## Background
Fertilizer plants fill 50 kg sacks faster than people can safely stack them. Integrators who build their bagging lines need a four-axis palletizing robot arm with dual grippers, which takes two sacks at a time from a conveyor and stacks them. We expect to sell them 300 a year.

## Goals
- Carry 115 kg of sacks per lift, and stack 500 sacks an hour.
- Pick up from a conveyor 700 mm high, as far as 2,800 mm from the robot's centre.
- Stack from a 150 mm pallet up to 1,800 mm above the floor, 1,500 to 2,400 mm from the centre. Sacks stay level and can be turned.
- Handle sacks of 700 x 450 mm, 140 to 220 mm thick.
- Neither drop a sack nor sink when air or power fails.
- Bear a hand's 200 N, pressed down on the gripper's most exposed point, without lasting bend.
- Cost no more than EUR 40,000 to build, without the control cabinet.

## Constraints
- Sacks wait end to end at 720 mm pitch, on 50 mm rollers 100 mm apart. The conveyor's side frames are cut away between the rollers.
- The tool face follows ISO 9409-1-125-6-M10, so that integrators can fit other tools.
- Our existing cabinet has four servo amplifiers (400 V, up to 30 A continuous and 80 A peak) and 24 V. Air comes at 6 bar.
- The fixed part covers no more than 1.0 x 1.2 m of concrete floor. The whole robot weighs no more than 1,800 kg, for a 2 t forklift.
- It works two shifts a day in corrosive dust, at 0 to 40 °C, inside a fence. ISO 10218-1 applies.
- We are machine builders with our own machine shop. We cannot grind gear teeth or heat-treat aluminium; that work goes outside.

---

### What two sacks ask of the arm
A gripper for two sacks will weigh about 90 kg. With 115 kg of sacks, the drives must carry 205 kg at the flange. I allow 0.7 g in loaded moves.

The waist has to reach a conveyor and pallets on any side, so I give it ±185°. The links are 1,220 and 1,300 mm long, with the shoulder 390 mm ahead of the waist axis and the tool axis 255 mm ahead of the wrist. The controller keeps the arms at most 152° apart. Shoulder to wrist is then 2,445 mm, and the reach is 390 + 2,445 + 255 = 3,090 mm.

### Four amplifiers, and sacks that stay level

| Choice | Taken | Rejected, and why |
|---|---|---|
| Elbow drive | Motor at the shoulder, with crank and push rod | Motor at the elbow: J2 would hold 260 kg x 9.81 x 2.445 m = 6,240 N m before the arm's own weight, above its 6,140 rating |
| Levelling | Two rods and a triangle | A driven tilt axis needs a fifth amplifier |
| Height | 770 mm pedestal | Without it the tines reach only 1.25 m at 2.4 m radius |
| J2 balance | None | A spring balancer adds cost; J2 holds the load at 82% of its rating |
| Grip | Forks under the sack | Suction cups leak on dusty sacks and let go without air |

The parallelograms leave each drive only its own link's lever.

### Each axis against its load

| Axis | Needed | Available | Speed |
|---|---|---|---|
| J1 waist | about 2,900 kg m² x 2.2 rad/s² = 6,400 N m | 11,000 peak | 145°/s |
| J2 shoulder | (205 + 55 + 80 kg) x 9.81 x 1.22 m = 4,070; with lower arm and rods about 5,050 | 42 x 183 x 0.8 = 6,149, so 6,140 rated | 130°/s |
| J3 forearm | 260 kg x 9.81 x 1.30 m = 3,320; about 3,390 with the links | 6,140 rated | 140°/s |
| J4 tool | 42 kg m² x 8 rad/s² = 340 N m | 8 x 54 x 0.8 = 345 rated, 1,000 peak | 420°/s |

Link masses are estimates. J1 to J3 use the same type of 11 kW motor, and J2 and J3 the same reducer and motor plate; this serves the price. J1 and J4 use hollow reducers behind a spur pair, so that cables pass through their centres.

The reducers' own bearings carry all four axes. About 10.5 kN m of static tilt at the waist must still be confirmed with the supplier. The tilt that a 0.7 g sideways swing puts on J2 and J4, and the push rod on J3, is still to be worked out, and confirmed likewise. At J2's 16 kN m peak, 21 M16 screws on a 255 mm circle each carry 6 kN by friction.

### Rods that come close to dead centre
The levelling levers stand at 146° and 23°. At the ends of travel they keep 12° and 11° from their links. The worst levelling moment is about 1,370 N m (tool and wrist weight 620, a 0.7 g swing 750), so the upper rod carries 1,370 / (0.55 x sin 11°) = 13 kN.

Both rods have shanks set 18 mm outside the line of their eyes. A straight upper rod would touch the wrist hub as the J3 stop is squeezed.

The push rod carries 3,390 / (0.55 x sin 28°) = 13 kN with the load held still, and 62 kN at J3's peak. It is bowed away from the shoulder hub, which costs bending: about 23 and 110 MPa. All the arm's link pivots turn on paired taper roller bearings behind lip seals, packed for life, because plain bushes would wear in this dust.

### Forks that cannot fall open
A 57.5 kg sack thrown sideways at 1.5 g, 0.25 m below the fork's pivot, gives 210 N m. I size for 250. A 50 mm cylinder pulling directly on the 55 mm lever holds only 54 N m. It therefore pulls the knee of a toggle 3.8 mm past centre, where the piston bottoms. The links then take 5.7 kN, and the bottomed piston only about 0.5 kN.

Closed forks leave 516 mm between the upright tines, and open ones 580 mm between the tips. Press plates hold the sack from above. They leave 126 to 251 mm for its thickness, less 8 mm under their screw heads. With 400 N and a friction of 0.4, a 50 kg sack holds endwise to (890 + 400) x 0.4 / 490 = 1.05 g, and one of 57.5 kg to 0.97 g.

The tines stand 100 mm apart. Because 720 is no multiple of 100, each set stands 10 mm off the middle of its roller gaps and keeps 25 - 7 - 10 = 8 mm of clearance.

### A waist that turns more than once round
A fixed stop cannot allow 370°. A striker under the turret therefore swings a dog 30° either way, against one of two screw heads on the base. Urethane pads and sleeved posts stop the other arm movements.

The harness hangs on the waist axis. The metre between a clamp in the pedestal and one on the turret takes the twist. Lines for wrist and tool run inside both arms. A rotary union with slip rings takes air and signals over J4.

### Materials and processes at 300 a year

| Pieces | Material | Process and what it asks |
|---|---|---|
| Turret, crank | ductile iron | sand cast; 2° draft, 4 mm stock on faces |
| Base | cast iron | sand cast, milled |
| Arms, wrist, triangle, rods, motor plates | aluminium A356 | sand cast, T6 at the foundry; cored rooms, even walls |
| Pedestal | S235 | cut plate and flat bar, welded |
| Pins, shafts, tool flange | 42CrMo4 | turned; the two long shafts ground |
| Spacers, tubes, fork shafts | C45 | turned from bar |
| Spur gears | 16MnCr5 | hobbed, case-hardened; flanks ground outside |
| Gripper frame | 6063 profile, 6061 plate and bar | sawn, cut, drilled |
| Toggles, levers | S355 | laser-cut, reamed, zinc-plated |
| Tines | 304 rod | bent, tapped |

Sand patterns suit this volume; dies of this size would not pay. Each kilogram at the elbow costs J2 12 N m, and J2 has about 90 kg in hand. An iron forearm would use that up.

Motors, reducers, bearings, seals, cylinders, valves, rotary union, buffers and connectors are bought.

### Assembly and service
1. Weld and paint the pedestal, join turret and waist reducer to the base on the bench, and bolt them on.
2. Hang lower arm and crank between the cheeks, and push both reducers in from outside.
3. Add motors, push rod, forearm, triangle, wrist and levelling rods, then the gripper.
4. Pull in the harness, grease, and zero the axes on gauge pins.

Motors come off from outside. The J2 and J3 brakes leave with them, so only one of these two comes off at a time, with the gripper empty and the lower arm upright:

- **J2:** upright, the load has no lever on this axis. A hardened 10 mm pin, supplied with the robot, locks it through the gauge holes, 214 mm from the axis. The forearm stays clear of its folding stop. A 500 N push at the elbow puts 500 x 1.22 / 0.214 = 2.9 kN on the pin, at most 290 MPa in bending across the 10 mm gap.
- **J3:** the forearm is folded to the end of its travel, and its brake is released to let it down onto the folding stop. It rests there with 145 x 9.81 x 1.30 x cos 55° = 1,060 N m, about 4 kN or 1.4 MPa on the urethane, and J2's brake holds both arms.

Each reducer has a grease inlet and an outlet plug.

### Check against the brief

Three changes needed before release are not yet in the model: it still lacks the gripper's end and middle stops and a shield for the toggles, and its tool flange still has the 170 mm rim.

| Target | Verdict |
|---|---|
| 115 kg | Drives: met on estimated masses, J2 at 82% of rating, J4 at 34% of the peak it may use to speed up. Bearings of all four axes: tilt ratings to be confirmed |
| 500 sacks an hour | To be tested: gripping 1.3 s, vertical moves 4 s, half-turn swings 3.6 s loaded (at 1.0 rad/s) and 2.4 s empty make 11.3 s; 14.4 allowed |
| Reach 2,800 mm | Met: 3,090 at conveyor height |
| Stack 150 to 1,800 mm | Met: tines rise to about 2,000 at both radii |
| Sack sizes, conveyor | Met; 8 mm beside each tine needs a well-aligned conveyor |
| No drop, no sinking | Met at rest: toggles lock; the J2 and J3 brakes each hold 55 x 183 = 10,065 N m. Missed when the brakes stop a fast move: a sack may slide out endwise. Before release the gripper needs a stop across each outer end to catch it, and one in the middle for a sack held alone, all thin enough for the 20 mm between waiting sacks. To be tested: how hard the brakes stop the arm. To be worked out from that: the stops' strength, their support, as the rails end 230 mm short of the outer gaps, and their added load on J4, which has only 5 N m in hand at its rating |
| 200 N on the gripper | Met at a tine's tip: 200 x 185 mm on 14 mm rod gives 137 MPa, and about 167 on the inside of its bend; 304 yields near 205 |
| Tool face | Met for screws, pilot and dowel; missed at the rim, which is 170 mm across where the standard has 160, so tools that centre on the rim do not fit. The rim must come down to 160 before release; the heads of the flange's own screws reach 146 + 16 = 162 mm across, so their circle must be settled with the reducer's supplier |
| Cabinet and air | Met: four motors, at most 30 A rated and 79 A peak (110 N m at 1.4 N m/A); 6 bar |
| Floor 1.0 x 1.2 m | Met: 0.88 x 1.02 with sockets, without plugs |
| 1,800 kg | Estimated 1,590; to be weighed |
| Dust, two shifts, 0 to 40 °C | Dust: to be tested; zinc-plated toggles on unsealed plain bushes are the weak spot, and how to shield them must be settled before release. Two shifts: fatigue of the castings and life of the bearings, at 4,000 lifts a day, are to be worked out. Temperature: not shown; the suppliers of motors, reducers and valves must confirm it |
| ISO 10218-1 | To be assessed with the cabinet |
| EUR 40,000 | Not costed; shared drives, no balancer and stock profile serve it, but castings and bought parts must be priced before release |

Trade-offs I accept: loaded moves must stay within 0.7 g, so full speed at J1 and J4 is for the empty tool. Heavy places in the castings need risers and chills. Short sawn and cut edges stay square and need deburring by hand.

design.py (build123d, millimetres) builds the pieces and their assembly, and ends with product, the parts list, where each made piece names the folder of its shop programs. Part 1 of 5:

FILE: design.py
"""Four-axis parallel-link palletizer on a pedestal, with a twin fork gripper for sacks.

Arm pieces are drawn with x forward (or along the link), y to the robot's left and z up.
"""
from collections import namedtuple
from functools import cache
from math import acos, atan2, cos, degrees, hypot, pi, radians, sin, tan

from build123d import *


# ---- Skeleton and pose
HEADING, LOWER_ANGLE, FORE_ANGLE = 180, 47, -29  # waist from +x; both arms above level
SHOULDER_X, SHOULDER_Z = 390, 630
LOWER_LENGTH, FORE_LENGTH, CRANK_LENGTH = 1220, 1300, 550
REAR_LEVER, REAR_ANGLE = 560, 146
FRONT_LEVER, FRONT_ANGLE = 550, 23
WRIST_X, FLANGE_Z = 255, -159

# ---- Shop sizes
DRAFT, STOCK, BLEND, LEAD_IN = 2, 4, 6, 0.8
EDGE_BREAK = 0.5  # on cut edges that a hand meets
DOWEL_FLOAT = 1  # the second dowel of a pair stands in a slot, this much longer each way along the line of the two
PRESS, SLIP, SPIGOT_PLAY, COVER_PLAY = 0.06, 0.04, 0.1, 0.3  # on the shaft's diameter
SEAT_PLAY = 0.1  # a milled seat is this much wider than the bought unit that it takes
CLOSE_PLAY = 0.02  # g6 in H7: the pilots between a motor and its gear, and cones that a locknut must move
GRIP, CUP_GRIP = 0.03, 0.05  # of bearing rings: n6 on the shaft, R7 in the aluminium housing
DOWEL_GRIP = 0.02  # an undersize dowel reamer, where nothing but its fit holds an m6 pin
PITCH = {4: 0.7, 5: 0.8, 6: 1, 8: 1.25, 10: 1.5, 12: 1.75, 16: 2, 20: 2.5}
CLEAR = {4: 4.5, 5: 5.5, 6: 6.6, 8: 9, 10: 11, 12: 13.5, 16: 17.5, 20: 22}
HEAD = {4: 7, 5: 8.5, 6: 10, 8: 13, 10: 16, 12: 18, 16: 24, 20: 30}  # ISO 4762
SUNK_HEAD = 8.96  # ISO 10642, M4
WAYS = {"+X": (1, 0, 0), "-X": (-1, 0, 0), "+Y": (0, 1, 0), "-Y": (0, -1, 0), "+Z": (0, 0, 1), "-Z": (0, 0, -1)}
CENTRE = [(0, 0)]
ON_FLOOR = (Align.CENTER, Align.CENTER, Align.MIN)

# One line of a piece's hole table. kind: face (cleared to depth above level), seat (a fine bore with a lead-in), bore, drill, ream, tap,
# sunk (drilled and countersunk), port (tapped with a pitch of 1), slot (for a second dowel) or rim (the broken outer edge of a faced boss).
# way: the side it is open to; level: the face it starts on; spots: its places in the other two coordinates; frame: of a slanted face.
Cut = namedtuple("Cut", "kind way level spots d depth frame", defaults=[Pos()])


def polar(radius, angle, about=(0, 0)):
    return about[0] + radius * cos(radians(angle)), about[1] + radius * sin(radians(angle))


def heading(a, b):
    return degrees(atan2(b[1] - a[1], b[0] - a[0]))


def apex(a, from_a, b, from_b):
    """The point at those distances from a and b, to the right of the line from a to b."""
    span = hypot(b[0] - a[0], b[1] - a[1])
    return polar(from_a, heading(a, b) - degrees(acos((from_a ** 2 + span ** 2 - from_b ** 2) / (2 * from_a * span))), a)


def circle_of(count, across, start=0, about=(0, 0), without=()):
    return [polar(across / 2, start + 360 * k / count, about) for k in range(count) if k not in without]


def corners(u, v, about=(0, 0)):
    return [(about[0] + a * u, about[1] + b * v) for a, b in ((1, 1), (-1, 1), (-1, -1), (1, -1))]


def facing(way, level, spot=(0, 0)):
    """The place on a face, with z pointing out of it."""
    point = list(spot)
    point.insert("XYZ".index(way[1]), level)
    return Plane(tuple(point), x_dir=(0, 1, 0) if way[1] == "X" else (1, 0, 0), z_dir=WAYS[way]).location


def mouths(cut, lift=0):
    return [cut.frame * facing(cut.way, cut.level, spot) * Pos(0, 0, lift) for spot in cut.spots]


def fixture(way, level, spots, depth):
    return Cut("drill", way, level, spots, CLEAR[6], depth)  # holes by which an iron casting is screwed down for milling


def rim(way, level, spots, radius, parting=0):
    """The edge that facing leaves round a cast boss, which has that radius at the parting."""
    return Cut("rim", way, level, spots, 2 * (radius - abs(level - parting) * tan(radians(DRAFT))), 3 * EDGE_BREAK)


def both_sides(table):
    """A table for the left side, with its mirror image on the right."""
    return {f"{side} {name}": cut._replace(way=way, level=sign * cut.level)
            for side, way, sign in (("left", "+Y", 1), ("right", "-Y", -1)) for name, cut in table.items()}


SHOULDER = (SHOULDER_X, SHOULDER_Z)
ELBOW = polar(LOWER_LENGTH, LOWER_ANGLE, SHOULDER)
WRIST = polar(FORE_LENGTH, FORE_ANGLE, ELBOW)
REAR, FRONT = polar(REAR_LEVER, REAR_ANGLE), polar(FRONT_LEVER, FRONT_ANGLE)
TURRET_LUG = polar(REAR_LEVER, REAR_ANGLE, SHOULDER)

# ---- Pedestal and base
PED_W, PED_D, PED_H, PED_Y = 880, 930, 770, 15
PED_TOP, PED_FOOT, PED_WALL, PED_INSET = 30, 20, 12, 14
PED_LEG, PED_BEAM, PED_BORDER = 160, 150, 190
PED_WALL_H = PED_H - PED_TOP - PED_FOOT
ANCHORS = corners(195, PED_D / 2 - 60) + corners(PED_W / 2 - 60, 220)
PED_WAY = (-50, 400, 280)  # opening under the base for the harness and a hand: y from and to, width
BASE_W, BASE_FOOT, BASE_H, BASE_ROOF, BASE_BACK = 610, 34, 170, 132, 500
BASE_BOLTS, BASE_BOSS = corners(265, 210) + corners(210, 265), (0, -272)
BASE_DOWELS = corners(272, 272)[::2]
PANEL_W, PANEL_H, PANEL_T, PANEL_Z = 340, 130, 5, 84  # connector plate

# ---- Pivots: ISO 355 tapered roller bearings and DIN 981 locknuts
Taper = namedtuple("Taper", "d D T B C roller count angle lean apex reach")
Nut = namedtuple("Nut", "d pitch across high")
SMALL = Taper(35, 72, 18.25, 17, 15, 8.7, 17, 13.856, 11.931, -117.359, 129.395)  # 30207
MIDDLE = Taper(50, 90, 21.75, 20, 17, 9.4, 20, 15.996, 14.12, -127.99, 143.474)  # 30210
LARGE = Taper(70, 125, 26.25, 24, 21, 12.9, 20, 15.996, 14.144, -179.922, 199.5)  # 30214
KM7, KM9, KM13 = Nut(35, 1.5, 52, 8), Nut(45, 1.5, 65, 10), Nut(65, 2, 85, 12)
Cap = namedtuple("Cap", "bore outside thick circle")
ROD_CAP, PUSH_CAP, WRIST_CAP, ELBOW_CAP = Cap(SMALL.D, 94, 4, 82), Cap(MIDDLE.D, 114, 6, 102), Cap(MIDDLE.D, 136, 4, 116), Cap(LARGE.D, 156, 4, 141)
GAP, PIN_HEAD = 3, 8
LUG_T, LUG_R, ROD_EYE_W, ROD_EYE_R, ROD_TRACK = 50, 56, 70, 48, 50
ROD_SET = 18  # the shanks lie this far outside their eyes' line, to pass the elbow and wrist hubs while a stop is squeezed
ROD_CONES = (13, 53.5)  # backs of the two cones, from the lug's face
REAR_LUG_Y, WRIST_LUG_Y = 292, 126  # the faces that the rods lie against
FRONT_LUG_Y = WRIST_LUG_Y + ROD_EYE_W + 2 * GAP
PUSH_Y, PUSH_SIDE, PUSH_CONE, PUSH_EYE_R, PUSH_TRACK = 38, 18, 26, 64, 65
CRANK_Y, TAIL_Y, TAIL_SEAT = 122, 92, 70
ELBOW_HUB_Y, ELBOW_EAR, ELBOW_CUP, ELBOW_TRACK, ELBOW_SEAL = 100, (106, 195), 145, 90, 110
TRIANGLE_HUB, TRIANGLE_CONES, TRIANGLE_MID, TRIANGLE_HUB_R = (200, 348), (215, 320), 228, 87
FORE_EYE_Y, WRIST_EAR, WRIST_EAR_R, WRIST_CUP, WRIST_TRACK, WRIST_SEAL = 70, (76, 165), 74, 118, 65, 80
ELBOW_SEATS, WRIST_SEATS = (78, 80), (56, 58)  # right and left bore of the forearm: each seat of a shaft is pressed over its own length only
ELBOW_ABUTMENT, WRIST_ABUTMENT, CAGE_ROOM = 81, 57, 6  # what bears on the small end of a cone stays clear of its cage

# ---- Drives
Motor = namedtuple("Motor", "square pilot circle screw length cap shaft reach key end_screw socket")
BIG_MOTOR = Motor(174, 114.3, 200, 12, 230, 50, 35, 60, (10, 8, 40), 10, 40)
WRIST_MOTOR = Motor(130, 110, 145, 8, 125, 44, 24, 45, (8, 7, 25), 8, 17)
Gears = namedtuple("Gears", "module pinion wheel face bore circle screw")
WAIST_GEARS, WRIST_GEARS = Gears(2.5, 28, 108, 25, 114, 132, 8), Gears(2, 50, 90, 20, 60, 76, 6)
BACKLASH, SHAFT_SHOULDER = 0.12, 5
WAIST_MOTOR_ANGLE, WAIST_MOTOR_Z, WRIST_MOTOR_Z = 260, 385, 5
WAIST_MOTOR_AT = polar(WAIST_GEARS.module * (WAIST_GEARS.pinion + WAIST_GEARS.wheel) / 2, WAIST_MOTOR_ANGLE)
J4_AT = (WRIST_X, 0)
WRIST_MOTOR_AT = polar(WRIST_GEARS.module * (WRIST_GEARS.pinion + WRIST_GEARS.wheel) / 2, -90, J4_AT)
WAIST_RATIO, SHOULDER_RATIO, WRIST_RATIO = 35, 183, 30
PILOT = 5  # depth of the recess that centres a reducer's carrier
WAIST_CARRIER, WAIST_SPIGOT, WAIST_CASE, WAIST_TUBE = 380, 424, 480, 100
TURRET_R, TURRET_Z, TURRET_RIM, TURRET_DECK, WAIST_GEAR_Z = 285, 285, 323, 368, 305
WAIST_TUBE_Z = (140, 378)
CHEEK_R, CHEEK_Y, CHEEK_SEAT, HUB_R, HUB_Y, HUB_WALL = 230, (150, 270), 200, 190, 140, 56
LUG_WALL = (228, 264)
ARM_CARRIER, ARM_SPIGOT, ARM_CASE, ARM_FLANGE_T, ARM_GRIP = 315, 345, 395, 30, 95
HUB_SCREWS, CASE_SCREWS, PLATE_SCREWS = circle_of(21, 255), circle_of(24, 371, 7.5), circle_of(12, 428, 15)
HUB_DRAIN = (-127.5, 0)  # the carrier's grease passage, between two of its screws
PLATE_D, PLATE_T, PLATE_NOSE, PLATE_PLAY, CASE_ROOM = 456, 25, 10, 0.05, ARM_CASE + 2
ZERO_PIN, WAIST_ZERO, ARM_ZERO = 10, (262, 157.5), 214  # a gauge pin passes two reamed holes when an axis is at zero: their radii, and the angle on the turret
ORing = namedtuple("ORing", "bore cord")
PLATE_RING, MOTOR_RING, WRIST_MOTOR_RING = ORing(400, 4), ORing(120, 4), ORing(116, 4)
WAIST_CASE_RING, ARM_CASE_RING, WRIST_CASE_RING = ORing(430, 3), ORing(349, 3), ORing(193, 2)
WAIST_CARRIER_RING, ARM_CARRIER_RING, WRIST_CARRIER_RING = MOTOR_RING, ORing(285, 3), ORing(100, 3)
GROOVE_WIDE, GROOVE_DEEP = 1.25, 0.8  # of the cord: squeezed 20%, groove filled to 79%
WRIST_FLOOR, WRIST_DECK, WRIST_GEAR_Z = -70, -8, -56
WRIST_CARRIER, WRIST_SPIGOT, WRIST_CASE, WRIST_BORE, WRIST_TUBE, WRIST_GRIP = 170, 190, 230, 92, 50, 35
FLANGE_T, FLANGE_PILOT = 19, 80
TOOL_SCREWS, TOOL_DOWEL = circle_of(6, 125, 30), [(62.5, 0)]  # ISO 9409-1-125-6-M10

# ---- Arm castings. Rows: x along the link, z from and to, y from and to
LOWER_ROWS = [(20, -160, 160, -130, 32), (120, -165, 135, -130, 32), (200, -186, 98, -126, 38), (300, -178, 62, -116, 96),
              (500, -168, 48, -105, 105), (800, -168, 56, -108, 108), (930, -202, 70, -168, 168), (1010, -192, 80, -184, 184),
              (1110, -135, 88, -188, 188), (1220, -88, 88, -188, 188)]
LOWER_WALL, LOWER_CORNER, LOWER_FORK, LOWER_EAR_R = 11, 28, 1000, 98
LOWER_ROOT, LOWER_ROOT_WALL = 200, 30  # the slotted rim of the hub, and the arm's back this far from the axis, have a thicker wall
HUB_SLOT, HUB_SLOT_Y, HUB_SLOT_END = (46, 210), (-40, 6), 22  # the cable slot's angles from the link, its sides, and the radius of its ends
EAR_BLEND, ELBOW_WAY, ELBOW_WAY_Z = 20, (120, 195, 50), -42  # inside the fork: the ears' roots, and the cable way's width, height, corner and middle
LOWER_BACK_WINDOWS, LOWER_FRONT_WINDOWS = (480, 690, 880), (380, 510, 640, 770)
FORE_ROWS = [(-550, -52, 58, -86, 86), (-410, -5, 152, -87, 87), (-230, 5, 232, -90, 90), (-70, -45, 262, -95, 95),
             (110, -15, 264, -95, 95), (340, 48, 240, -84, 84), (760, -8, 166, -73, 73), (1100, -70, 70, -67, 67),
             (1200, -78, 50, -66, 66), (1300, -60, 52, -66, 66)]
FORE_WALL, FORE_CORNER, FORE_HUB_R, FORE_EYE_R = 13, 22, 102, 68
FORE_WINDOWS, FORE_TAIL_WINDOW, FORE_FORK, FORE_SLOT = (330, 620, 890), -255, 1110, 64
FORE_NECK, FORE_NECK_WALL = 1100, 24  # back and belly thicken to this where the wrist's cable slot begins
FORE_WAY = 56  # half the width of the cable way past the elbow shaft

# ---- Overtravel stops, each met 0.5 to 2.5 degrees beyond the controller's range
Pad = namedtuple("Pad", "wide long high pitch screw")
BIG_PAD, SMALL_PAD, PAD_FOOT = Pad(90, 170, 58, 80, 12), Pad(44, 96, 32, 56, 8), 8
SHOULDER_PAD = Pos(604, 0, 341) * Rot(0, 7, 0)  # J2 forward: square to the lower arm's belly
FOLD_PAD, SPREAD_PAD = facing("-Z", -208, (945, 0)), Pos(975, 0, 87) * Rot(0, 26, 0)  # the elbow folding and opening
STOP_PIN_D, STOP_PIN_L, STOP_SEAT, STOP_NOSE, TYRE_BORE, TYRE_D, TYRE_L = 50, 180, 70, 36, 35, 60, 40
BACK_STOP, BACK_STOP_Y = (113, 779), -242  # J2 backward
CRANK_STOP, CRANK_STOP_L, CRANK_STOP_T, CRANK_STOP_SCREWS = (48, 436), 140, 18, circle_of(4, 80, 45)  # J3 upward
# J1 turns more than once round, so its striker swings a dog against one of two screw heads on the base
STRIKER_AT, DOG_AT, DOG_L, DOG_W, DOG_T, DOG_BORE, DOG_SWING = (310, 0), (0, 465), 190, 40, 25, 32, 30
DOG_NOSE, DOG_TIP_R = 216, 8  # its pointed nose lets the striker sweep it back from either side
DOG_STOPS = [polar((DOG_W + HEAD[20]) / 2, s * (DOG_SWING + 90) - 90, polar(140, s * DOG_SWING - 90, DOG_AT)) for s in (-1, 1)]

# ---- Cable clamps and ways
Clamp = namedtuple("Clamp", "bore half high grip screw")
MAIN_CLAMP, ARM_CLAMP = Clamp(32, 27, 56, 57, 65), Clamp(19, 18, 18, 26, 40)
BUSH_AT, BUSH_D, BUSH_BORE, TOOL_BUSH_BORE, BUSH_Y = (150, 395), 40, 14, 16, 256
BASE_CLAMP_Y, BASE_CLAMP_Z = 300, 108
HANGER_W, HANGER_L, HANGER_CLAMP = 76, 550, 530  # holds the harness on the waist axis, 1 m under the mast's clamp
MAST_W, MAST_FOOT, MAST_H, MAST_T, MAST_BEND, MAST_CLAMP_Z = 76, 60, 78, 8, 10, 60
RIB_T, RIB_H, RIB_EDGE = 14, 24, 1.5  # the ribs that carry the clamps inside the arms
DECK_CLAMP, WRIST_CLAMP_X, WRIST_CLAMP_Z = (118, 55), 170, 28
LOWER_SEATS, FORE_SEATS = [(LOWER_FRONT_WINDOWS[0], -62), (LOWER_FRONT_WINDOWS[-1], -58)], [(FORE_WINDOWS[0], 128), (FORE_WINDOWS[-1], 32)]
BASE_EARTH, HANGER_EARTH, TURRET_EARTH = (20, BASE_CLAMP_Y + 27), (26, 430), (50, 115)
LOWER_EARTH, FORE_EARTH = (LOWER_SEATS[0][0], 36), (FORE_WINDOWS[0] + 28, 68)  # x and y on the clamp's rib; x and z of a rib on the belly


# ---- Features that several pieces share

def turned(profile):
    """A body of revolution about z through (radius, z) points."""
    with BuildPart() as body:
        with BuildSketch(Plane.XZ):
            Polygon(*profile, align=None)
        revolve(axis=Axis.Z)
    return body.part


def pitch_of(cut):
    return 1 if cut.kind == "port" else PITCH[cut.d]


def drilled_depth(cut):
    """Drill and depth under a drilled, reamed or tapped hole."""
    if cut.kind in ("tap", "port"):
        return round(cut.d - pitch_of(cut) + 0.01, 1), cut.depth + 3 * pitch_of(cut)
    return round(cut.d - 0.3, 1) if cut.kind == "ream" else cut.d, cut.depth


def machine(table):
    """Cuts the faces, seats and holes of a table into the part that is being built."""
    tools = []
    for cut in table.values():
        r = cut.d / 2
        drill, deep = drilled_depth(cut)
        point = [(drill / 2, -deep), (0, -deep - drill / 2 * tan(radians(20)))]
        profile = {"face": [(r, 0), (r, cut.depth), (0, cut.depth)],
                   "tap": [(r, 0), (r, -cut.depth), (drill / 2, -cut.depth), *point],
                   "seat": [(r + LEAD_IN, 0), (r, -LEAD_IN), (r, -cut.depth), (0, -cut.depth)],
                   "sunk": [(SUNK_HEAD / 2, 0), (r, r - SUNK_HEAD / 2), *point],
                   "rim": [(r - EDGE_BREAK - 1, 1), (r - EDGE_BREAK + cut.depth, -cut.depth), (r - EDGE_BREAK + 2 * cut.depth + 1, 1)],
                   "drill": [(r, 0), *point]}.get("tap" if cut.kind == "port" else cut.kind, [(r, 0), (r, -cut.depth), (0, -cut.depth)])
        tool = turned(profile if cut.kind == "rim" else [(0, 0), *profile])
        tools += [place * tool for place in mouths(cut)]
    add(tools, mode=Mode.SUBTRACT)


def ring(bore, outside, low, high):
    return turned([(bore / 2, low), (outside / 2, low), (outside / 2, high), (bore / 2, high)])


def dowel_slot(cut):
    """Cuts a slot of the dowel's width, pointing at the piece's axis, into the part that is being built."""
    for spot in cut.spots:
        with BuildSketch(Plane.XY.offset(cut.level)) as opening, Locations(spot):
            SlotCenterToCenter(2 * DOWEL_FLOAT, cut.d, rotation=heading(CENTRE[0], spot))
        extrude(opening.sketch, -cut.depth, mode=Mode.SUBTRACT)


def face_edges(plate):
    """The edges of a flat plate's two faces, without its round holes."""
    return [edge for edge in plate.faces().filter_by(Axis.Z).edges() if not edge.is_closed]


def groove(seal, way, level, spot=(0, 0)):
    """Cuts an O-ring's groove into a face of the part that is being built."""
    add(facing(way, level, spot) * ring(seal.bore, seal.bore + 2 * GROOVE_WIDE * seal.cord, -GROOVE_DEEP * seal.cord, 0), mode=Mode.SUBTRACT)


def grease_port(way, level, spot, wall):
    """The inlet of a grease room, or its outlet on the far side of the reducer."""
    return {"grease port": Cut("port", way, level, [spot], 10, 11), "grease way": Cut("drill", way, level - 11 * sum(WAYS[way]), [spot], 7, wall - 10.8)}


def earth_thread(way, level, spot, depth=11):
    return {"earth thread": Cut("tap", way, level, [spot], 6, depth)}


def pad_screws(pad):
    return circle_of(2, pad.pitch, 90)


def pad_threads(pad, seat):
    return Cut("tap", "+Z", 0, pad_screws(pad), pad.screw, pad.screw + 8, seat)


def on_seat(seat, u, v, radius):
    """A corner of an outline, measured along and across a pad's seat."""
    spot = (seat * Pos(u, 0, v)).position
    return spot.X, spot.Z, radius


def pad_seat(pad, seat):
    """Flattens the boss under a stop pad, on the part that is being built."""
    with Locations(seat):
        Box(pad.wide + 20, pad.long + 24, 20, align=ON_FLOOR, mode=Mode.SUBTRACT)


def cap_threads(cap, way, level, *spots):
    return Cut("tap", way, level, [hole for spot in spots for hole in circle_of(3, cap.circle, about=spot)], 4, 10)


def side_plane(y):
    return Plane.XZ.offset(-y)


def band(circles, plane=Plane.XY):
    """The outline that runs anticlockwise round circles (u, v, radius); a negative radius is a hollow."""
    normals = [degrees(atan2(b[1] - a[1], b[0] - a[0]) - acos((a[2] - b[2]) / hypot(b[0] - a[0], b[1] - a[1])))
               for a, b in zip(circles, circles[1:] + circles[:1])]
    with BuildSketch(plane) as sketch:
        with BuildLine():
            for k, (here, ahead) in enumerate(zip(circles, circles[1:] + circles[:1])):
                come, go = normals[k - 1], normals[k]
                sweep_angle = (go - come) % 360 if here[2] > 0 else -((come - go) % 360)
                ThreePointArc(*[polar(here[2], come + sweep_angle * f, here) for f in (0, 0.5, 1)])
                Line(polar(here[2], go, here), polar(ahead[2], go, ahead))
        make_face()
    return sketch.sketch


def filleted(points):
    """The circles that round the corners (u, v, radius) of an anticlockwise polygon."""
    circles = []
    for before, (u, v, radius), after in zip(points[-1:] + points[:-1], points, points[1:] + points[:1]):
        come, go = degrees(atan2(v - before[1], u - before[0])), degrees(atan2(after[1] - v, after[0] - u))
        turn = (go - come + 180) % 360 - 180
        signed = radius if turn > 0 else -radius
        circles.append((*polar(signed / cos(radians(turn / 2)), come + turn / 2 + 90, (u, v)), signed))
    return circles


def wing(circles, start, end, edge):
    """A cast plate that rises with draft from y = start to y = end, where its edge is rounded."""
    with BuildPart() as body:
        extrude(band(circles), abs(end - start), taper=DRAFT)
        fillet(body.faces().sort_by(Axis.Z)[-1].edges(), edge)
        if end > start:
            mirror(about=Plane.XY, mode=Mode.REPLACE)
    return side_plane(start) * body.part


def slab(circles, y0, y1, edge):
    """A cast plate between y0 and y1, parted in its middle."""
    with BuildPart() as body:
        for y in (y0, y1):
            add(wing(circles, (y0 + y1) / 2, y, edge))
    return body.part


def drum(radius, low, high, parting, edge=3):
    """A cast boss about z, with draft both ways from the parting."""
    levels = [low, parting, high] if low < parting < high else [low, high]
    widest = min(max(parting, low), high)
    with BuildPart() as body:
        with BuildSketch(Plane.XZ) as half:
            Polygon((0, low), *[(radius - abs(z - widest) * tan(radians(DRAFT)), z) for z in levels], (0, high), align=None)
            fillet([v for v in half.vertices() if v.X > 1 and abs(v.Y - parting) > 0.1], edge)
        revolve(axis=Axis.Z)
    return body.part


def boss(spot, radius, y0, y1, parting, edge=3):
    return facing("+Y", 0, spot) * drum(radius, y0, y1, parting, edge)


def cross_bar(spot, d, y0, y1):
    return Solid.make_cylinder(d / 2, y1 - y0, Plane(facing("+Y", y0, spot)))


def row_at(rows, x):
    """The section at x, on smooth curves through the rows that never overshoot them."""
    rates = [[(v - u) / (b[0] - a[0]) for u, v in zip(a, b)] for a, b in zip(rows, rows[1:])]
    slopes = [rates[0], *([2 * p * q / (p + q) if p * q > 0 else 0 for p, q in zip(a, b)] for a, b in zip(rates, rates[1:])), rates[-1]]
    k = max(i for i, row in enumerate(rows[:-1]) if row[0] <= x + 1e-6)
    step = rows[k + 1][0] - rows[k][0]
    t = (x - rows[k][0]) / step
    return [(1 + 2 * t) * (1 - t) ** 2 * a + t * (1 - t) ** 2 * step * p + t * t * (3 - 2 * t) * b + t * t * (t - 1) * step * q
            for a, b, p, q in zip(rows[k], rows[k + 1], slopes[k], slopes[k + 1])]


def girder(rows, corner, wall=0, span=None, count=22):
    """A smooth box girder lofted through rows, with draft from y = 0; with wall, the room inside it."""
    first, last = span or (rows[0][0], rows[-1][0])
    lean = tan(radians(DRAFT))
    with BuildPart() as body:
        for k in range(count + 1):
            x, z0, z1, y0, y1 = row_at(rows, first + (last - first) * k / count)
            z0, z1, y0, y1 = z0 + wall, z1 - wall, y0 + wall, y1 - wall
            with BuildSketch(Plane.YZ.offset(x)) as section:
                Polygon((0, z0), (y1, z0 + y1 * lean), (y1, z1 - y1 * lean), (0, z1), (y0, z1 + y0 * lean), (y0, z0 - y0 * lean), align=None)
                fillet([v for v in section.vertices() if abs(v.X) > 1], corner - wall)
        loft()
    return body.part


def window(x, length, width, z0, z1, y=0):
    """The plug of a round-cornered window in a girder's back or belly."""
    with BuildPart() as plug:
        with BuildSketch(Plane.XY.offset(z0)), Locations((x, y)):
            RectangleRounded(length, width, 0.4 * min(length, width))
        extrude(amount=z1 - z0)
    return plug.part


def slot(circles, y0, y1):
    with BuildPart() as plug:
        extrude(band(circles, side_plane(y0)), y1 - y0, dir=WAYS["+Y"])
    return plug.part


def clamp_rib(seat, way):
    """A rib from wall to wall whose face, seen through a window, carries a cable clamp; it is thin enough to freeze with the walls."""
    x, z = seat
    return slot([(u, v, RIB_EDGE) for u, v in corners(RIB_T / 2 - RIB_EDGE, RIB_H / 2 - RIB_EDGE, (x, z - RIB_H / 2 * WAYS[way][2]))], -170, 170)


def clamp_cuts(seats, way):
    return {f"clamp threads {k}": Cut("tap", way, z, [(x, s * ARM_CLAMP.half) for s in (-1, 1)], 6, 16) for k, (x, z) in enumerate(seats, 1)}


# ---- Base

BASE_ZERO = polar(WAIST_ZERO[0], WAIST_ZERO[1] - 90)
BASE_CUTS = {
    "sole": Cut("face", "-Z", 0, CENTRE, 1120, STOCK + 1),
    "carrier screw seats": Cut("face", "-Z", BASE_ROOF, circle_of(12, 290, 15), 30, STOCK),
    "clamp seat": Cut("face", "-Z", BASE_CLAMP_Z, [(0, BASE_CLAMP_Y)], 96, STOCK + 1),
    "clamp threads": Cut("tap", "-Z", BASE_CLAMP_Z, [(s * MAIN_CLAMP.half, BASE_CLAMP_Y) for s in (-1, 1)], 6, 16),
    **earth_thread("-Z", BASE_CLAMP_Z, BASE_EARTH),
    "reducer face": Cut("face", "+Z", BASE_H, CENTRE, 480, STOCK + 1),
    "dog seats": Cut("face", "+Z", BASE_H, [DOG_AT, *DOG_STOPS, BASE_ZERO], 58, STOCK + 1),
    "dog threads": Cut("tap", "+Z", BASE_H, [DOG_AT, *DOG_STOPS], 20, 48),
    "zero hole": Cut("ream", "+Z", BASE_H, [BASE_ZERO], ZERO_PIN, 20),
    "dowel hole": Cut("ream", "+Z", BASE_FOOT + 3, BASE_DOWELS[:1], 16, BASE_FOOT + 6),
    "eye thread": Cut("tap", "+Z", 62, [BASE_BOSS], 16, 24),
    "bolt seats": Cut("face", "+Z", BASE_FOOT, BASE_BOLTS, 42, STOCK + 1),
    "carrier pilot": Cut("seat", "+Z", BASE_H, CENTRE, WAIST_CARRIER + SEAT_PLAY, PILOT),
    "tube seat": Cut("seat", "+Z", BASE_H - PILOT, CENTRE, WAIST_TUBE, BASE_H - PILOT - WAIST_TUBE_Z[0]),
    "carrier screw holes": Cut("drill", "+Z", BASE_H - PILOT, circle_of(12, 290, 15), CLEAR[16], 36),
    "bolt holes": Cut("drill", "+Z", BASE_FOOT, BASE_BOLTS, CLEAR[20], BASE_FOOT + 1),
    "foot fixture": fixture("+Z", BASE_FOOT - 6, corners(290, 135), BASE_FOOT),
    "roof fixture": fixture("+Z", BASE_H + STOCK, circle_of(4, 350), 48),
    "panel threads": Cut("tap", "+Y", BASE_BACK, corners(PANEL_W / 2 - 10, PANEL_H / 2 - 20, (0, PANEL_Z)), 6, 14),
}
BASE_SLOT = BASE_CUTS["dowel hole"]._replace(kind="slot", spots=BASE_DOWELS[1:], depth=BASE_FOOT + 3.5)


def base_room():
    """The room under the reducer and the tunnel to the connector plate."""
    with BuildPart() as room:
        with BuildSketch(Plane.XZ) as half:
            Polygon((0, -50), (262, -50), (258, 30), (212, BASE_ROOF - 2), (44, BASE_ROOF - 2), (41, BASE_H + 40), (0, BASE_H + 40), align=None)
            fillet(half.vertices().filter_by_position(Axis.X, 200, 220), 15)
        revolve(axis=Axis.Z)
        with BuildSketch(side_plane(180)), Locations((0, PANEL_Z - 6)):
            RectangleRounded(PANEL_W - 44, PANEL_H - 32, 14)
        extrude(amount=BASE_BACK - 130, dir=WAYS["+Y"])
        add(window(0, 170, 220, -50, 60, BASE_CLAMP_Y - 10))
        with Locations((0, BASE_CLAMP_Y, 0)):
            add(drum(42, BASE_CLAMP_Z - STOCK, BASE_H, BASE_H), mode=Mode.SUBTRACT)
    return room.part


def base_skin():
    with BuildPart() as skin:
        with BuildSketch(Plane.XY.offset(-STOCK)):
            RectangleRounded(BASE_W, BASE_W, 30)
        extrude(amount=BASE_FOOT - 2, taper=DRAFT)
        fillet(skin.faces().sort_by(Axis.Z)[-1].edges(), 4)
        add(turned([(0, 20), (282, 20), (232, 145), (230, BASE_H + STOCK), (0, BASE_H + STOCK)]))
        fillet(skin.edges(Select.LAST).filter_by(GeomType.CIRCLE).sort_by(SortBy.RADIUS)[-1], 14)
        pad = band([(272, 272, 26), (180, 277, 21), (277, 180, 21)])
        with BuildSketch(Plane.XY.offset(20)), PolarLocations(0, 4):
            add(pad)
        extrude(amount=BASE_FOOT - 17, taper=DRAFT)
        fillet(skin.edges(Select.NEW), BLEND)
        with BuildSketch(Plane.XY.offset(-STOCK)), Locations((0, BASE_BACK - 166)):
            RectangleRounded(PANEL_W + 20, 350, 8)
        extrude(amount=PANEL_Z + PANEL_H / 2 + 8, taper=DRAFT)
        with Locations(DOG_AT, *DOG_STOPS):
            add(drum(26, 140, BASE_H + STOCK, 140))
        add([Pos(BASE_ZERO) * drum(16, 140, BASE_H + STOCK, 140), Pos(BASE_BOSS) * drum(26, 20, 62, 20)])
        split(bisect_by=side_plane(BASE_BACK))
    return skin.part


def make_base():
    with BuildPart() as base:
        add(base_skin())
        add(base_room(), mode=Mode.SUBTRACT)
        machine(BASE_CUTS)
        dowel_slot(BASE_SLOT)
    return base.part


# ---- Turret

def about_shoulder(spots):
    return [(SHOULDER_X + u, SHOULDER_Z + v) for u, v in spots]


UNDER_CHEEKS = (3, 4, 5, 6, 7, 16, 17, 18, 19, 20, 21)
TURRET_SCREWS = circle_of(24, 452, without=UNDER_CHEEKS)
SOLE_SCREWS = [spot for spot in circle_of(24, 452) if spot not in TURRET_SCREWS]  # the rest of the ring goes in from below
PINION_ROOM, TURRET_JOINT, WALL_JOINTS = 82, 287, (-238, 246)  # where the cores under the table and between the walls end
MAST_SCREWS = [(-100, -18), (-100, 18)]
TURRET_CUTS = {
    "sole": Cut("face", "-Z", TURRET_Z, CENTRE, 2 * TURRET_R + 10, STOCK + 1),
    "case spigot": Cut("seat", "-Z", TURRET_Z, CENTRE, WAIST_SPIGOT + SEAT_PLAY, 12),
    "screw holes": Cut("drill", "-Z", TURRET_Z, TURRET_SCREWS, CLEAR[12], TURRET_RIM - TURRET_Z + 3),
    "sole threads": Cut("tap", "-Z", TURRET_Z, SOLE_SCREWS, 12, 24),
    "zero hole": Cut("ream", "-Z", TURRET_Z, [polar(*WAIST_ZERO)], ZERO_PIN, 43),
    "striker face": Cut("face", "-Z", TURRET_Z, [STRIKER_AT], 96, STOCK + 1),
    "striker relief": Cut("bore", "-Z", TURRET_Z, [STRIKER_AT], STOP_PIN_D + 4, 4),
    "striker bore": Cut("seat", "+Z", TURRET_Z + STOP_SEAT, [STRIKER_AT], STOP_PIN_D, STOP_SEAT - 3.5),
    "striker head seat": Cut("face", "+Z", TURRET_Z + STOP_SEAT, [STRIKER_AT], 70, STOCK + 1),
    "motor face": Cut("face", "+Z", WAIST_MOTOR_Z, [WAIST_MOTOR_AT], 148, STOCK + 1),
    "flange bosses": Cut("face", "+Z", WAIST_MOTOR_Z, [spot for across in (156, 198) for spot in circle_of(4, across, WAIST_MOTOR_ANGLE + 45, WAIST_MOTOR_AT)], 40, STOCK + 1),
    "mast seat": Cut("face", "+Z", TURRET_DECK, [(-MAIN_CLAMP.high - MAST_FOOT / 2, 0)], 110, STOCK),
    "seal face": Cut("face", "+Z", TURRET_DECK, CENTRE, 140, STOCK),
    "screw seats": Cut("face", "+Z", TURRET_RIM, TURRET_SCREWS, 22, 8),
    "seal seat": Cut("seat", "+Z", TURRET_DECK, CENTRE, WAIST_TUBE + 20, 13),
    "tube way": Cut("bore", "+Z", TURRET_DECK - 13, CENTRE, WAIST_TUBE + 4, 20),
    "motor pilot": Cut("seat", "+Z", WAIST_MOTOR_Z, [WAIST_MOTOR_AT], BIG_MOTOR.pilot, 12),
    "pinion room": Cut("bore", "+Z", WAIST_MOTOR_Z - 12, [WAIST_MOTOR_AT], PINION_ROOM, 77),
    **grease_port("+Z", TURRET_DECK + 2, (-60, 105), 32),
    **earth_thread("+Z", TURRET_DECK + 2, TURRET_EARTH),
    "motor threads": Cut("tap", "+Z", WAIST_MOTOR_Z, circle_of(4, BIG_MOTOR.circle, WAIST_MOTOR_ANGLE + 45, WAIST_MOTOR_AT), 12, 26),
    "mast threads": Cut("tap", "+Z", TURRET_DECK, MAST_SCREWS, 8, 16),
    "clamp seat": Cut("face", "+Z", TURRET_DECK, [DECK_CLAMP], 66, STOCK),
    "clamp threads": Cut("tap", "+Z", TURRET_DECK, circle_of(2, 2 * ARM_CLAMP.half, about=DECK_CLAMP), 6, 16),
    "pad threads": pad_threads(BIG_PAD, SHOULDER_PAD),
    **both_sides({
        "cheek face": Cut("face", "+Y", CHEEK_Y[1], [SHOULDER], 2 * CHEEK_R + 6, STOCK + 1),
        "cheek rim": rim("+Y", CHEEK_Y[1], [SHOULDER], CHEEK_R - 1, WALL_JOINTS[1]),
        "case room": Cut("seat", "+Y", CHEEK_Y[1], [SHOULDER], CASE_ROOM, CHEEK_Y[1] - CHEEK_SEAT),
        "reducer seat": Cut("seat", "+Y", CHEEK_SEAT, [SHOULDER], ARM_SPIGOT + SEAT_PLAY, 24),
        "reducer threads": Cut("tap", "+Y", CHEEK_SEAT, about_shoulder(CASE_SCREWS), 12, 24),
        "plate threads": Cut("tap", "+Y", CHEEK_Y[1], about_shoulder(PLATE_SCREWS), 10, 20),
        "bush face": Cut("face", "+Y", BUSH_Y, [BUSH_AT], BUSH_D + 14, 10),
        "bush hole": Cut("bore", "+Y", BUSH_Y, [BUSH_AT], BUSH_D, 42)}),
    "lug face": Cut("face", "+Y", REAR_LUG_Y, [TURRET_LUG], 2 * LUG_R + 6, STOCK + 1),
    "lug rim": rim("+Y", REAR_LUG_Y, [TURRET_LUG], LUG_R, WALL_JOINTS[1]),
    "lug bore": Cut("seat", "+Y", REAR_LUG_Y, [TURRET_LUG], ROD_TRACK, LUG_T + 1),
    "back stop face": Cut("face", "-Y", BACK_STOP_Y, [BACK_STOP], 70, STOCK + 1),
    "back stop bore": Cut("seat", "-Y", BACK_STOP_Y, [BACK_STOP], STOP_PIN_D, STOP_SEAT + 1),
    "J2 zero hole": Cut("ream", "-Y", -CHEEK_Y[1], [polar(ARM_ZERO, 90, SHOULDER)], ZERO_PIN, 122),
    "J3 zero hole": Cut("ream", "+Y", CHEEK_Y[1], [polar(ARM_ZERO, 180, SHOULDER)], ZERO_PIN, 122),
    "crank stop threads": Cut("tap", "+Y", LUG_WALL[1], [(CRANK_STOP[0] + u, CRANK_STOP[1] + v) for u, v in CRANK_STOP_SCREWS], 12, 40),
    "apron fixture": fixture("+Z", 388, corners(40, 110, (485, 0)), 44),
    "root fixture": fixture("+Z", 332, [(280, -125), (280, 125), (292, -85), (292, 85)], 44),
    "wall fixture": fixture("+Y", LUG_WALL[1], [(-45, 430), (20, 530), (0, 790), (40, 850)], 38),
}


def turret_skin():
    with BuildPart() as skin:
        with BuildSketch(Plane.XZ) as half:  # round table with the dome over the centre gear
            Polygon((0, TURRET_Z - STOCK), (TURRET_R, TURRET_Z - STOCK), (TURRET_R - 2, TURRET_RIM + 2), (195, TURRET_RIM + 2),
                    (160, TURRET_DECK + 2), (0, TURRET_DECK + 2), align=None)
            fillet([v for v in half.vertices() if v.X > 1 and v.Y > TURRET_RIM], 12)
        revolve(axis=Axis.Z)
        with BuildSketch(Plane.XY.offset(TURRET_Z + 20)), Locations(WAIST_MOTOR_AT):
            Circle(BIG_MOTOR.pilot / 2 + 16)
            for turn in (45, 135):
                SlotOverall(BIG_MOTOR.circle + 38, 38, rotation=WAIST_MOTOR_ANGLE + turn)
        extrude(amount=WAIST_MOTOR_Z + STOCK - TURRET_Z - 20, taper=DRAFT)
        fillet(skin.edges(Select.NEW), BLEND)
        add(slab(filleted([(120, 292, 16), (290, 292, 60), (425, 348, 60), (556, 348, 18), (556, 388, 18), (410, 388, 30), (300, 329, 60), (120, 329, 16)]), -244, 244, 4))  # apron
        for low, high in (CHEEK_Y, (-CHEEK_Y[1], -CHEEK_Y[0])):
            left = low > 0
            add(boss(SHOULDER, CHEEK_R, low - STOCK * (not left), high + STOCK * left, WALL_JOINTS[left], 7))
            add(slab([(*SHOULDER, CHEEK_R - 8), (115, 318, 20), (330, 320, 22), (515, 378, 34)], *((224, 258) if left else (-258, -218)), 9))
        add(slab(filleted([(-137, 1018, 48), (-35, 640, 300), (-120, 296, 16), (300, 310, 20), (380, 852, 20), (130, 858, 200)]), *LUG_WALL, 8))  # lug wall
        fillet(skin.edges(Select.NEW), BLEND / 2)
        add(boss(TURRET_LUG, LUG_R, REAR_LUG_Y - LUG_T - 10, REAR_LUG_Y + STOCK, 246))
        fillet(skin.edges(Select.NEW), BLEND)
        ear = [(*BACK_STOP, 42), (*polar(120, heading(SHOULDER, BACK_STOP), SHOULDER), 95)]
        add(wing(ear, WALL_JOINTS[0], BACK_STOP_Y - STOCK, 5) + wing(ear, WALL_JOINTS[0], BACK_STOP_Y + STOP_SEAT, 5))
        fillet(skin.edges(Select.NEW), BLEND)
        with Locations(STRIKER_AT):
            add(drum(45, TURRET_Z - STOCK, TURRET_Z + STOP_SEAT + STOCK, TURRET_JOINT))
        add(slab(filleted([(440, 370, 8), (545, 312, 30), on_seat(SHOULDER_PAD, 53, -28, 8), on_seat(SHOULDER_PAD, 53, 6, 8), on_seat(SHOULDER_PAD, -70, 6, 8), (520, 380, 8)]), -96, 96, 4))  # shelf for the pad
        add(slab(filleted([(340, 290, 10), (670, 290, 8), (670, 318, 8), (520, 360, 30), (425, 372, 30), (340, 322, 10)]), -22, 22, 5))  # its rib
        pad_seat(BIG_PAD, SHOULDER_PAD)
        add(slot([(55, 610, 35), (125, 590, 30), (125, 700, 30), (55, 685, 35)], 200, 280), mode=Mode.SUBTRACT)  # cable window
    return skin.part


@cache
def turret_casting():
    with BuildPart() as casting:
        add(turret_skin())
        add(turned([(0, 270), (WAIST_SPIGOT / 2 - 6, 270), (WAIST_SPIGOT / 2 - 6, TURRET_Z + 8), (172, TURRET_Z + 8), (146, 326), (145, 340), (92, 340), (86, 346),
                    (WAIST_TUBE / 2 - 4, 346), (WAIST_TUBE / 2 - 4, 380), (0, 380)]), mode=Mode.SUBTRACT)  # gear room, 8 clear of the gear's screws; it follows the dome, for an even wall
        add(cross_bar(TURRET_LUG, 70, 200, REAR_LUG_Y - LUG_T), mode=Mode.SUBTRACT)  # room for the pin's head
        r = ARM_SPIGOT / 2
        cored = turned([(0, 145), (r + 2, 145), (r + 2, CHEEK_SEAT - 22), (r - 5, CHEEK_SEAT - 20), (r - 5, CHEEK_SEAT + STOCK),
                        (CASE_ROOM / 2 - 5, CHEEK_SEAT + STOCK), (CASE_ROOM / 2 - 4, 280), (0, 280)])
        with Locations(facing("+Y", 0, SHOULDER), facing("-Y", 0, SHOULDER)):
            add(cored, mode=Mode.SUBTRACT)
    return casting.part


def make_turret():
    with BuildPart() as turret:
        add(turret_casting())
        machine(TURRET_CUTS)
        groove(MOTOR_RING, "+Z", WAIST_MOTOR_Z, WAIST_MOTOR_AT)
    return turret.part


MOTOR_PLATE_CUTS = {
    "motor face": Cut("face", "+Z", PLATE_T, CENTRE, PLATE_D + 6, STOCK + 1),
    "motor pilot": Cut("seat", "+Z", PLATE_T, CENTRE, BIG_MOTOR.pilot, PLATE_T + PLATE_NOSE + 1),
    "screw heads": Cut("bore", "+Z", PLATE_T, PLATE_SCREWS, 18, 11),
    "screw holes": Cut("drill", "+Z", PLATE_T - 11, PLATE_SCREWS, CLEAR[10], PLATE_T - 10),
    "motor threads": Cut("tap", "+Z", PLATE_T, circle_of(4, BIG_MOTOR.circle, 45), 12, 25),
    "zero pin way": Cut("drill", "+Z", PLATE_T, [polar(ARM_ZERO, 90)], ZERO_PIN + 2, PLATE_T + 1),
    **grease_port("+Z", PLATE_T, (135, 0), PLATE_T + PLATE_NOSE),
}
PLATE_RIMS = {"front rim": rim("+Z", PLATE_T, CENTRE, PLATE_D / 2, -STOCK), "back rim": rim("-Z", 0, CENTRE, PLATE_D / 2, -STOCK)}


def make_motor_plate():
    with BuildPart() as plate:
        add(drum(PLATE_D / 2, -STOCK, PLATE_T + STOCK, -STOCK))
        split(bisect_by=Plane.XY)
        nose = (ARM_CARRIER - PLATE_PLAY) / 2  # centres in the reducer's own case: with the motor's pilot, the input gear lies within 0.04
        add(turned([(0, 0), (nose, 0), (nose, LEAD_IN - PLATE_NOSE), (nose - LEAD_IN, -PLATE_NOSE), (0, -PLATE_NOSE)]))
        groove(PLATE_RING, "-Z", 0)
        machine(MOTOR_PLATE_CUTS | PLATE_RIMS)
        groove(MOTOR_RING, "+Z", PLATE_T)
    return plate.part


# ---- Lower arm and crank

LOWER_END = (LOWER_LENGTH, 0)


def hub_cuts(way, level, thread, rim):
    floor, drain = level - PILOT * WAYS[way][1], level - 23 * WAYS[way][1]
    return {"hub face": Cut("face", way, level, CENTRE, 2 * HUB_R + 6, STOCK + 1),
            "carrier pilot": Cut("seat", way, level, CENTRE, ARM_CARRIER + SEAT_PLAY, PILOT),
            "carrier threads": Cut("tap", way, floor, HUB_SCREWS, 16, thread),
            "drain": Cut("drill", way, floor, [HUB_DRAIN], 8, 22), **grease_port("-X", -rim, (drain, 0), rim + HUB_DRAIN[0])}


def ear_cuts(spot, radius, ear, bearing, cup, seal):
    return both_sides({"ear face": Cut("face", "+Y", ear[1], [spot], 2 * radius + 6, STOCK + 1),
                       "cup seat": Cut("seat", "+Y", ear[1], [spot], bearing.D - CUP_GRIP, ear[1] - cup),
                       "seal seat": Cut("seat", "+Y", cup, [spot], seal, cup - ear[0] + 1)})


LOWER_CUTS = {
    **hub_cuts("-Y", -HUB_Y, 38, HUB_R - 4),
    "zero hole": Cut("ream", "-Y", -HUB_Y, [(ARM_ZERO, 0)], ZERO_PIN, 16),
    **earth_thread("-Z", LOWER_SEATS[0][1], LOWER_EARTH),
    **ear_cuts(LOWER_END, LOWER_EAR_R, ELBOW_EAR, LARGE, ELBOW_CUP, ELBOW_SEAL),
    **clamp_cuts(LOWER_SEATS, "-Z"),
    "cap threads": cap_threads(ELBOW_CAP, "-Y", -ELBOW_EAR[1], LOWER_END),
    "fold pad threads": pad_threads(SMALL_PAD, FOLD_PAD),
    "spread pad threads": pad_threads(SMALL_PAD, SPREAD_PAD),
}


@cache
def lower_arm_skin():
    with BuildPart() as skin:
        add(girder(LOWER_ROWS, LOWER_CORNER))
        add(boss((0, 0), HUB_R, -HUB_Y - STOCK, 42, 0, 8))
        add(boss(LOWER_END, LOWER_EAR_R, -ELBOW_EAR[1] - STOCK, ELBOW_EAR[1] + STOCK, 0))
        add(boss((ARM_ZERO, 0), 16, -HUB_Y, -118, -118))
        add(slab([on_seat(FOLD_PAD, u, v, 14) for u, v in ((-75, -50), (-20, -10), (20, -10), (60, -50))], -56, 56, 6))
        add(slab([on_seat(SPREAD_PAD, u, v, 8) for u, v in ((-48, -38), (32, -14), (22, -4), (-22, -4))], -56, 56, 4))
        for seat in (FOLD_PAD, SPREAD_PAD):
            pad_seat(SMALL_PAD, seat)
    return skin.part


def hub_slot():
    """The plug of the round-ended cable slot in the hub's rim."""
    (first, last), (y0, y1) = HUB_SLOT, HUB_SLOT_Y
    with BuildPart() as plug:
        with BuildSketch(), Locations((HUB_R - LOWER_ROOT_WALL / 2, (y0 + y1) / 2)):
            Rectangle(3 * LOWER_ROOT_WALL, y1 - y0)
        revolve(axis=Axis.Y, revolution_arc=last - first)
        fillet(plug.edges().filter_by(GeomType.LINE).filter_by(Axis.Y, reverse=True), HUB_SLOT_END)
    return Rot(0, -last, 0) * plug.part


def elbow_fork():
    """The plug of the lower arm's fork, with the cable way into it."""
    with BuildPart() as plug:
        add(slot([(LOWER_FORK + 15, -230, 30), (1350, -230, 30), (1350, 130, 30), (LOWER_FORK + 55, 130, 30)], -ELBOW_EAR[0], ELBOW_EAR[0]))
        fillet(plug.faces().filter_by(Axis.Y).edges(), EAR_BLEND)
        with BuildSketch(Plane.YZ.offset(LOWER_FORK - 60)), Locations((0, ELBOW_WAY_Z)):
            RectangleRounded(*ELBOW_WAY)
        extrude(amount=160)
    return plug.part


@cache
def lower_arm_room():
    with BuildPart() as room:
        rows = [(x, z0, z1 - (LOWER_ROOT_WALL - LOWER_WALL) * (x <= LOWER_ROOT), y0, y1) for x, z0, z1, y0, y1 in LOWER_ROWS]
        add(girder(rows, LOWER_CORNER, LOWER_WALL, (40, 1165)))
        add(cross_bar(LOWER_END, 156, -200, 200), mode=Mode.SUBTRACT)  # bearing bosses
        add(boss((0, 0), HUB_R - 40, -HUB_Y, HUB_WALL - HUB_Y, -HUB_Y), mode=Mode.SUBTRACT)  # flange for the reducer's screws
        add(boss((0, 0), HUB_R - LOWER_ROOT_WALL, HUB_WALL - HUB_Y, 28, 0, 12))
        add(slot([(LOWER_FORK + 8, -200, 30), (1340, -200, 30), (1340, 120, 30), (LOWER_FORK + 43, 120, 30)], -ELBOW_EAR[0] - LOWER_WALL, ELBOW_EAR[0] + LOWER_WALL), mode=Mode.SUBTRACT)
        add(elbow_fork())
        add(hub_slot())
        for x in LOWER_BACK_WINDOWS:
            add(window(x, 105, 62, 0, 125, -15))
        for x in LOWER_FRONT_WINDOWS:
            add(window(x, 78, 90, -225, -100))
        add([clamp_rib(seat, "-Z") for seat in LOWER_SEATS], mode=Mode.SUBTRACT)
    return room.part


def make_lower_arm():
    with BuildPart() as arm:
        add(lower_arm_skin())
        add(lower_arm_room(), mode=Mode.SUBTRACT)
        machine(LOWER_CUTS)
    return arm.part


CRANK_END, CRANK_MID, CRANK_HUB_R, CRANK_EYE_R = (CRANK_LENGTH, 0), 106, 175, 65
CRANK_CUTS = {
    **hub_cuts("+Y", HUB_Y, 28, CRANK_HUB_R),
    "zero hole": Cut("ream", "+Y", CRANK_MID + 15, [(ARM_ZERO, 0)], ZERO_PIN, 20),
    "pin head seat": Cut("face", "+Y", CRANK_Y, [CRANK_END], 140, STOCK + 1),
    "pin bore": Cut("seat", "+Y", CRANK_Y, [CRANK_END], PUSH_TRACK, CRANK_Y - PUSH_Y - GAP + 1),
    "fixture": fixture("+Y", CRANK_MID + 15, [(210, -65), (210, 65), (440, -42), (440, 42)], 32),
    "rod face": Cut("face", "-Y", PUSH_Y + GAP, [CRANK_END], 140, STOCK + 1),
    "outer rim": rim("+Y", CRANK_Y, [CRANK_END], CRANK_EYE_R, CRANK_MID),
    "inner rim": rim("-Y", PUSH_Y + GAP, [CRANK_END], CRANK_EYE_R, CRANK_MID),
}


def crank_skin():
    with BuildPart() as skin:
        add(boss((0, 0), CRANK_HUB_R, 94, HUB_Y + STOCK, CRANK_MID, 6))
        add(slab([(60, 0, 125), (*CRANK_END, 56)], CRANK_MID - 15, CRANK_MID + 15, 8))
        fillet(skin.edges(Select.NEW), BLEND)
        add(boss(CRANK_END, CRANK_EYE_R, PUSH_Y + GAP - STOCK, CRANK_Y + STOCK, CRANK_MID))
        fillet(skin.edges(Select.NEW), BLEND)
        add(wing([(-30, 0, 13), (CRANK_LENGTH - 60, 0, 13)], CRANK_MID, 56, 7))  # rib
        fillet(skin.edges(Select.NEW), BLEND)
    return skin.part


def make_crank():
    with BuildPart() as crank:
        add(crank_skin())
        machine(CRANK_CUTS)
    return crank.part


# ---- Forearm

FORE_END, TAIL = (FORE_LENGTH, 0), (-CRANK_LENGTH, 0)

FORE_CUTS = clamp_cuts(FORE_SEATS, "+Z") | earth_thread("+Z", FORE_EARTH[1], (FORE_EARTH[0], 0)) | both_sides({
    "hub face": Cut("face", "+Y", ELBOW_HUB_Y, CENTRE, 2 * FORE_HUB_R + 6, STOCK + 1),
    "eye face": Cut("face", "+Y", FORE_EYE_Y, [FORE_END], 2 * FORE_EYE_R + 6, STOCK + 1),
    "tail face": Cut("face", "+Y", TAIL_Y, [TAIL], 2 * FORE_EYE_R + 6, STOCK + 1),
    "hub rim": rim("+Y", ELBOW_HUB_Y, CENTRE, FORE_HUB_R),
    "eye rim": rim("+Y", FORE_EYE_Y, [FORE_END], FORE_EYE_R),
    "tail rim": rim("+Y", TAIL_Y, [TAIL], FORE_EYE_R),
    "cap threads": cap_threads(PUSH_CAP, "+Y", TAIL_Y, TAIL),
    "cap seat": Cut("seat", "+Y", TAIL_Y, [TAIL], MIDDLE.D, TAIL_Y - TAIL_SEAT),
    "tail bore": Cut("seat", "+Y", TAIL_SEAT, [TAIL], PUSH_TRACK, TAIL_SEAT - PUSH_Y - GAP + 1)}) | {
    "right hub bore": Cut("seat", "-Y", -ELBOW_HUB_Y, CENTRE, ELBOW_SEATS[0], ELBOW_HUB_Y - FORE_WAY + 3),
    "left hub bore": Cut("seat", "+Y", ELBOW_HUB_Y, CENTRE, ELBOW_SEATS[1], ELBOW_HUB_Y - FORE_WAY + 3),
    "right eye bore": Cut("seat", "-Y", -FORE_EYE_Y, [FORE_END], WRIST_SEATS[0], FORE_EYE_Y - FORE_SLOT / 2 + 3),
    "left eye bore": Cut("seat", "+Y", FORE_EYE_Y, [FORE_END], WRIST_SEATS[1], FORE_EYE_Y - FORE_SLOT / 2 + 3)}


@cache
def forearm_skin():
    with BuildPart() as skin:
        add(girder(FORE_ROWS, FORE_CORNER, count=30))
        for spot, radius, y in (((0, 0), FORE_HUB_R, ELBOW_HUB_Y), (FORE_END, FORE_EYE_R, FORE_EYE_Y), (TAIL, FORE_EYE_R, TAIL_Y)):
            add(boss(spot, radius, -y - STOCK, y + STOCK, 0))
    return skin.part


@cache
def forearm_room():
    with BuildPart() as room:
        more = FORE_NECK_WALL - FORE_WALL
        rows = [(x, z0 + more * (x >= FORE_NECK), z1 - more * (x >= FORE_NECK), y0, y1) for x, z0, z1, y0, y1 in FORE_ROWS]
        add(girder(rows, FORE_CORNER, FORE_WALL, (-472, FORE_FORK + 50), 26))
        add(cross_bar((0, 0), 140, -110, 110), mode=Mode.SUBTRACT)  # bosses for the elbow shaft
        add(slot([(-110, -120, 30), (215, -120, 30), (215, 90, 30), (-110, 90, 30)], -FORE_WAY, FORE_WAY))  # cable way past the shaft
        add(slot([(-640, -110, 20), (-400, -110, 20), (-455, 40, 20), (-500, 150, 20), (-640, 150, 20)], -PUSH_Y - GAP, PUSH_Y + GAP))  # tail fork
        add(window(FORE_FORK + 150, 300, FORE_SLOT, -135, 125))  # cable slot to the wrist
        for x, length, width in [(x, 95, 66) for x in FORE_WINDOWS] + [(FORE_TAIL_WINDOW, 90, 80)]:
            top = row_at(FORE_ROWS, x)[2]
            add(window(x, length, width, top - 60, top + 60))
        add([clamp_rib(seat, "+Z") for seat in [*FORE_SEATS, FORE_EARTH]], mode=Mode.SUBTRACT)
    return room.part


def make_forearm():
    with BuildPart() as arm:
        add(forearm_skin())
        add(forearm_room(), mode=Mode.SUBTRACT)
        machine(FORE_CUTS)
    return arm.part


# ---- Rods and triangle

PUSH_EYES = [(0, 0), LOWER_END]
PUSH_OUTLINE = [(28, -48, 12), (280, 82, 250), (900, 70, 600), (1205, -48, 12), (1240, 50, 12), (940, 192, 600), (250, 210, 220), (-32, 42, 12)]
PUSH_CUTS = {**both_sides({"eye faces": Cut("face", "+Y", PUSH_Y, PUSH_EYES, 2 * PUSH_EYE_R + 6, STOCK + 1),
                           "eye rims": rim("+Y", PUSH_Y, PUSH_EYES, PUSH_EYE_R),
                           "cup seats": Cut("seat", "+Y", PUSH_Y, PUSH_EYES, MIDDLE.D - CUP_GRIP, PUSH_Y - PUSH_CONE + MIDDLE.T)}),
             "cap threads": cap_threads(PUSH_CAP, "-Y", -PUSH_Y, PUSH_EYES[0]),
             "shoulders": Cut("bore", "+Y", PUSH_CONE - MIDDLE.T, PUSH_EYES, MIDDLE.D - 10, 10)}
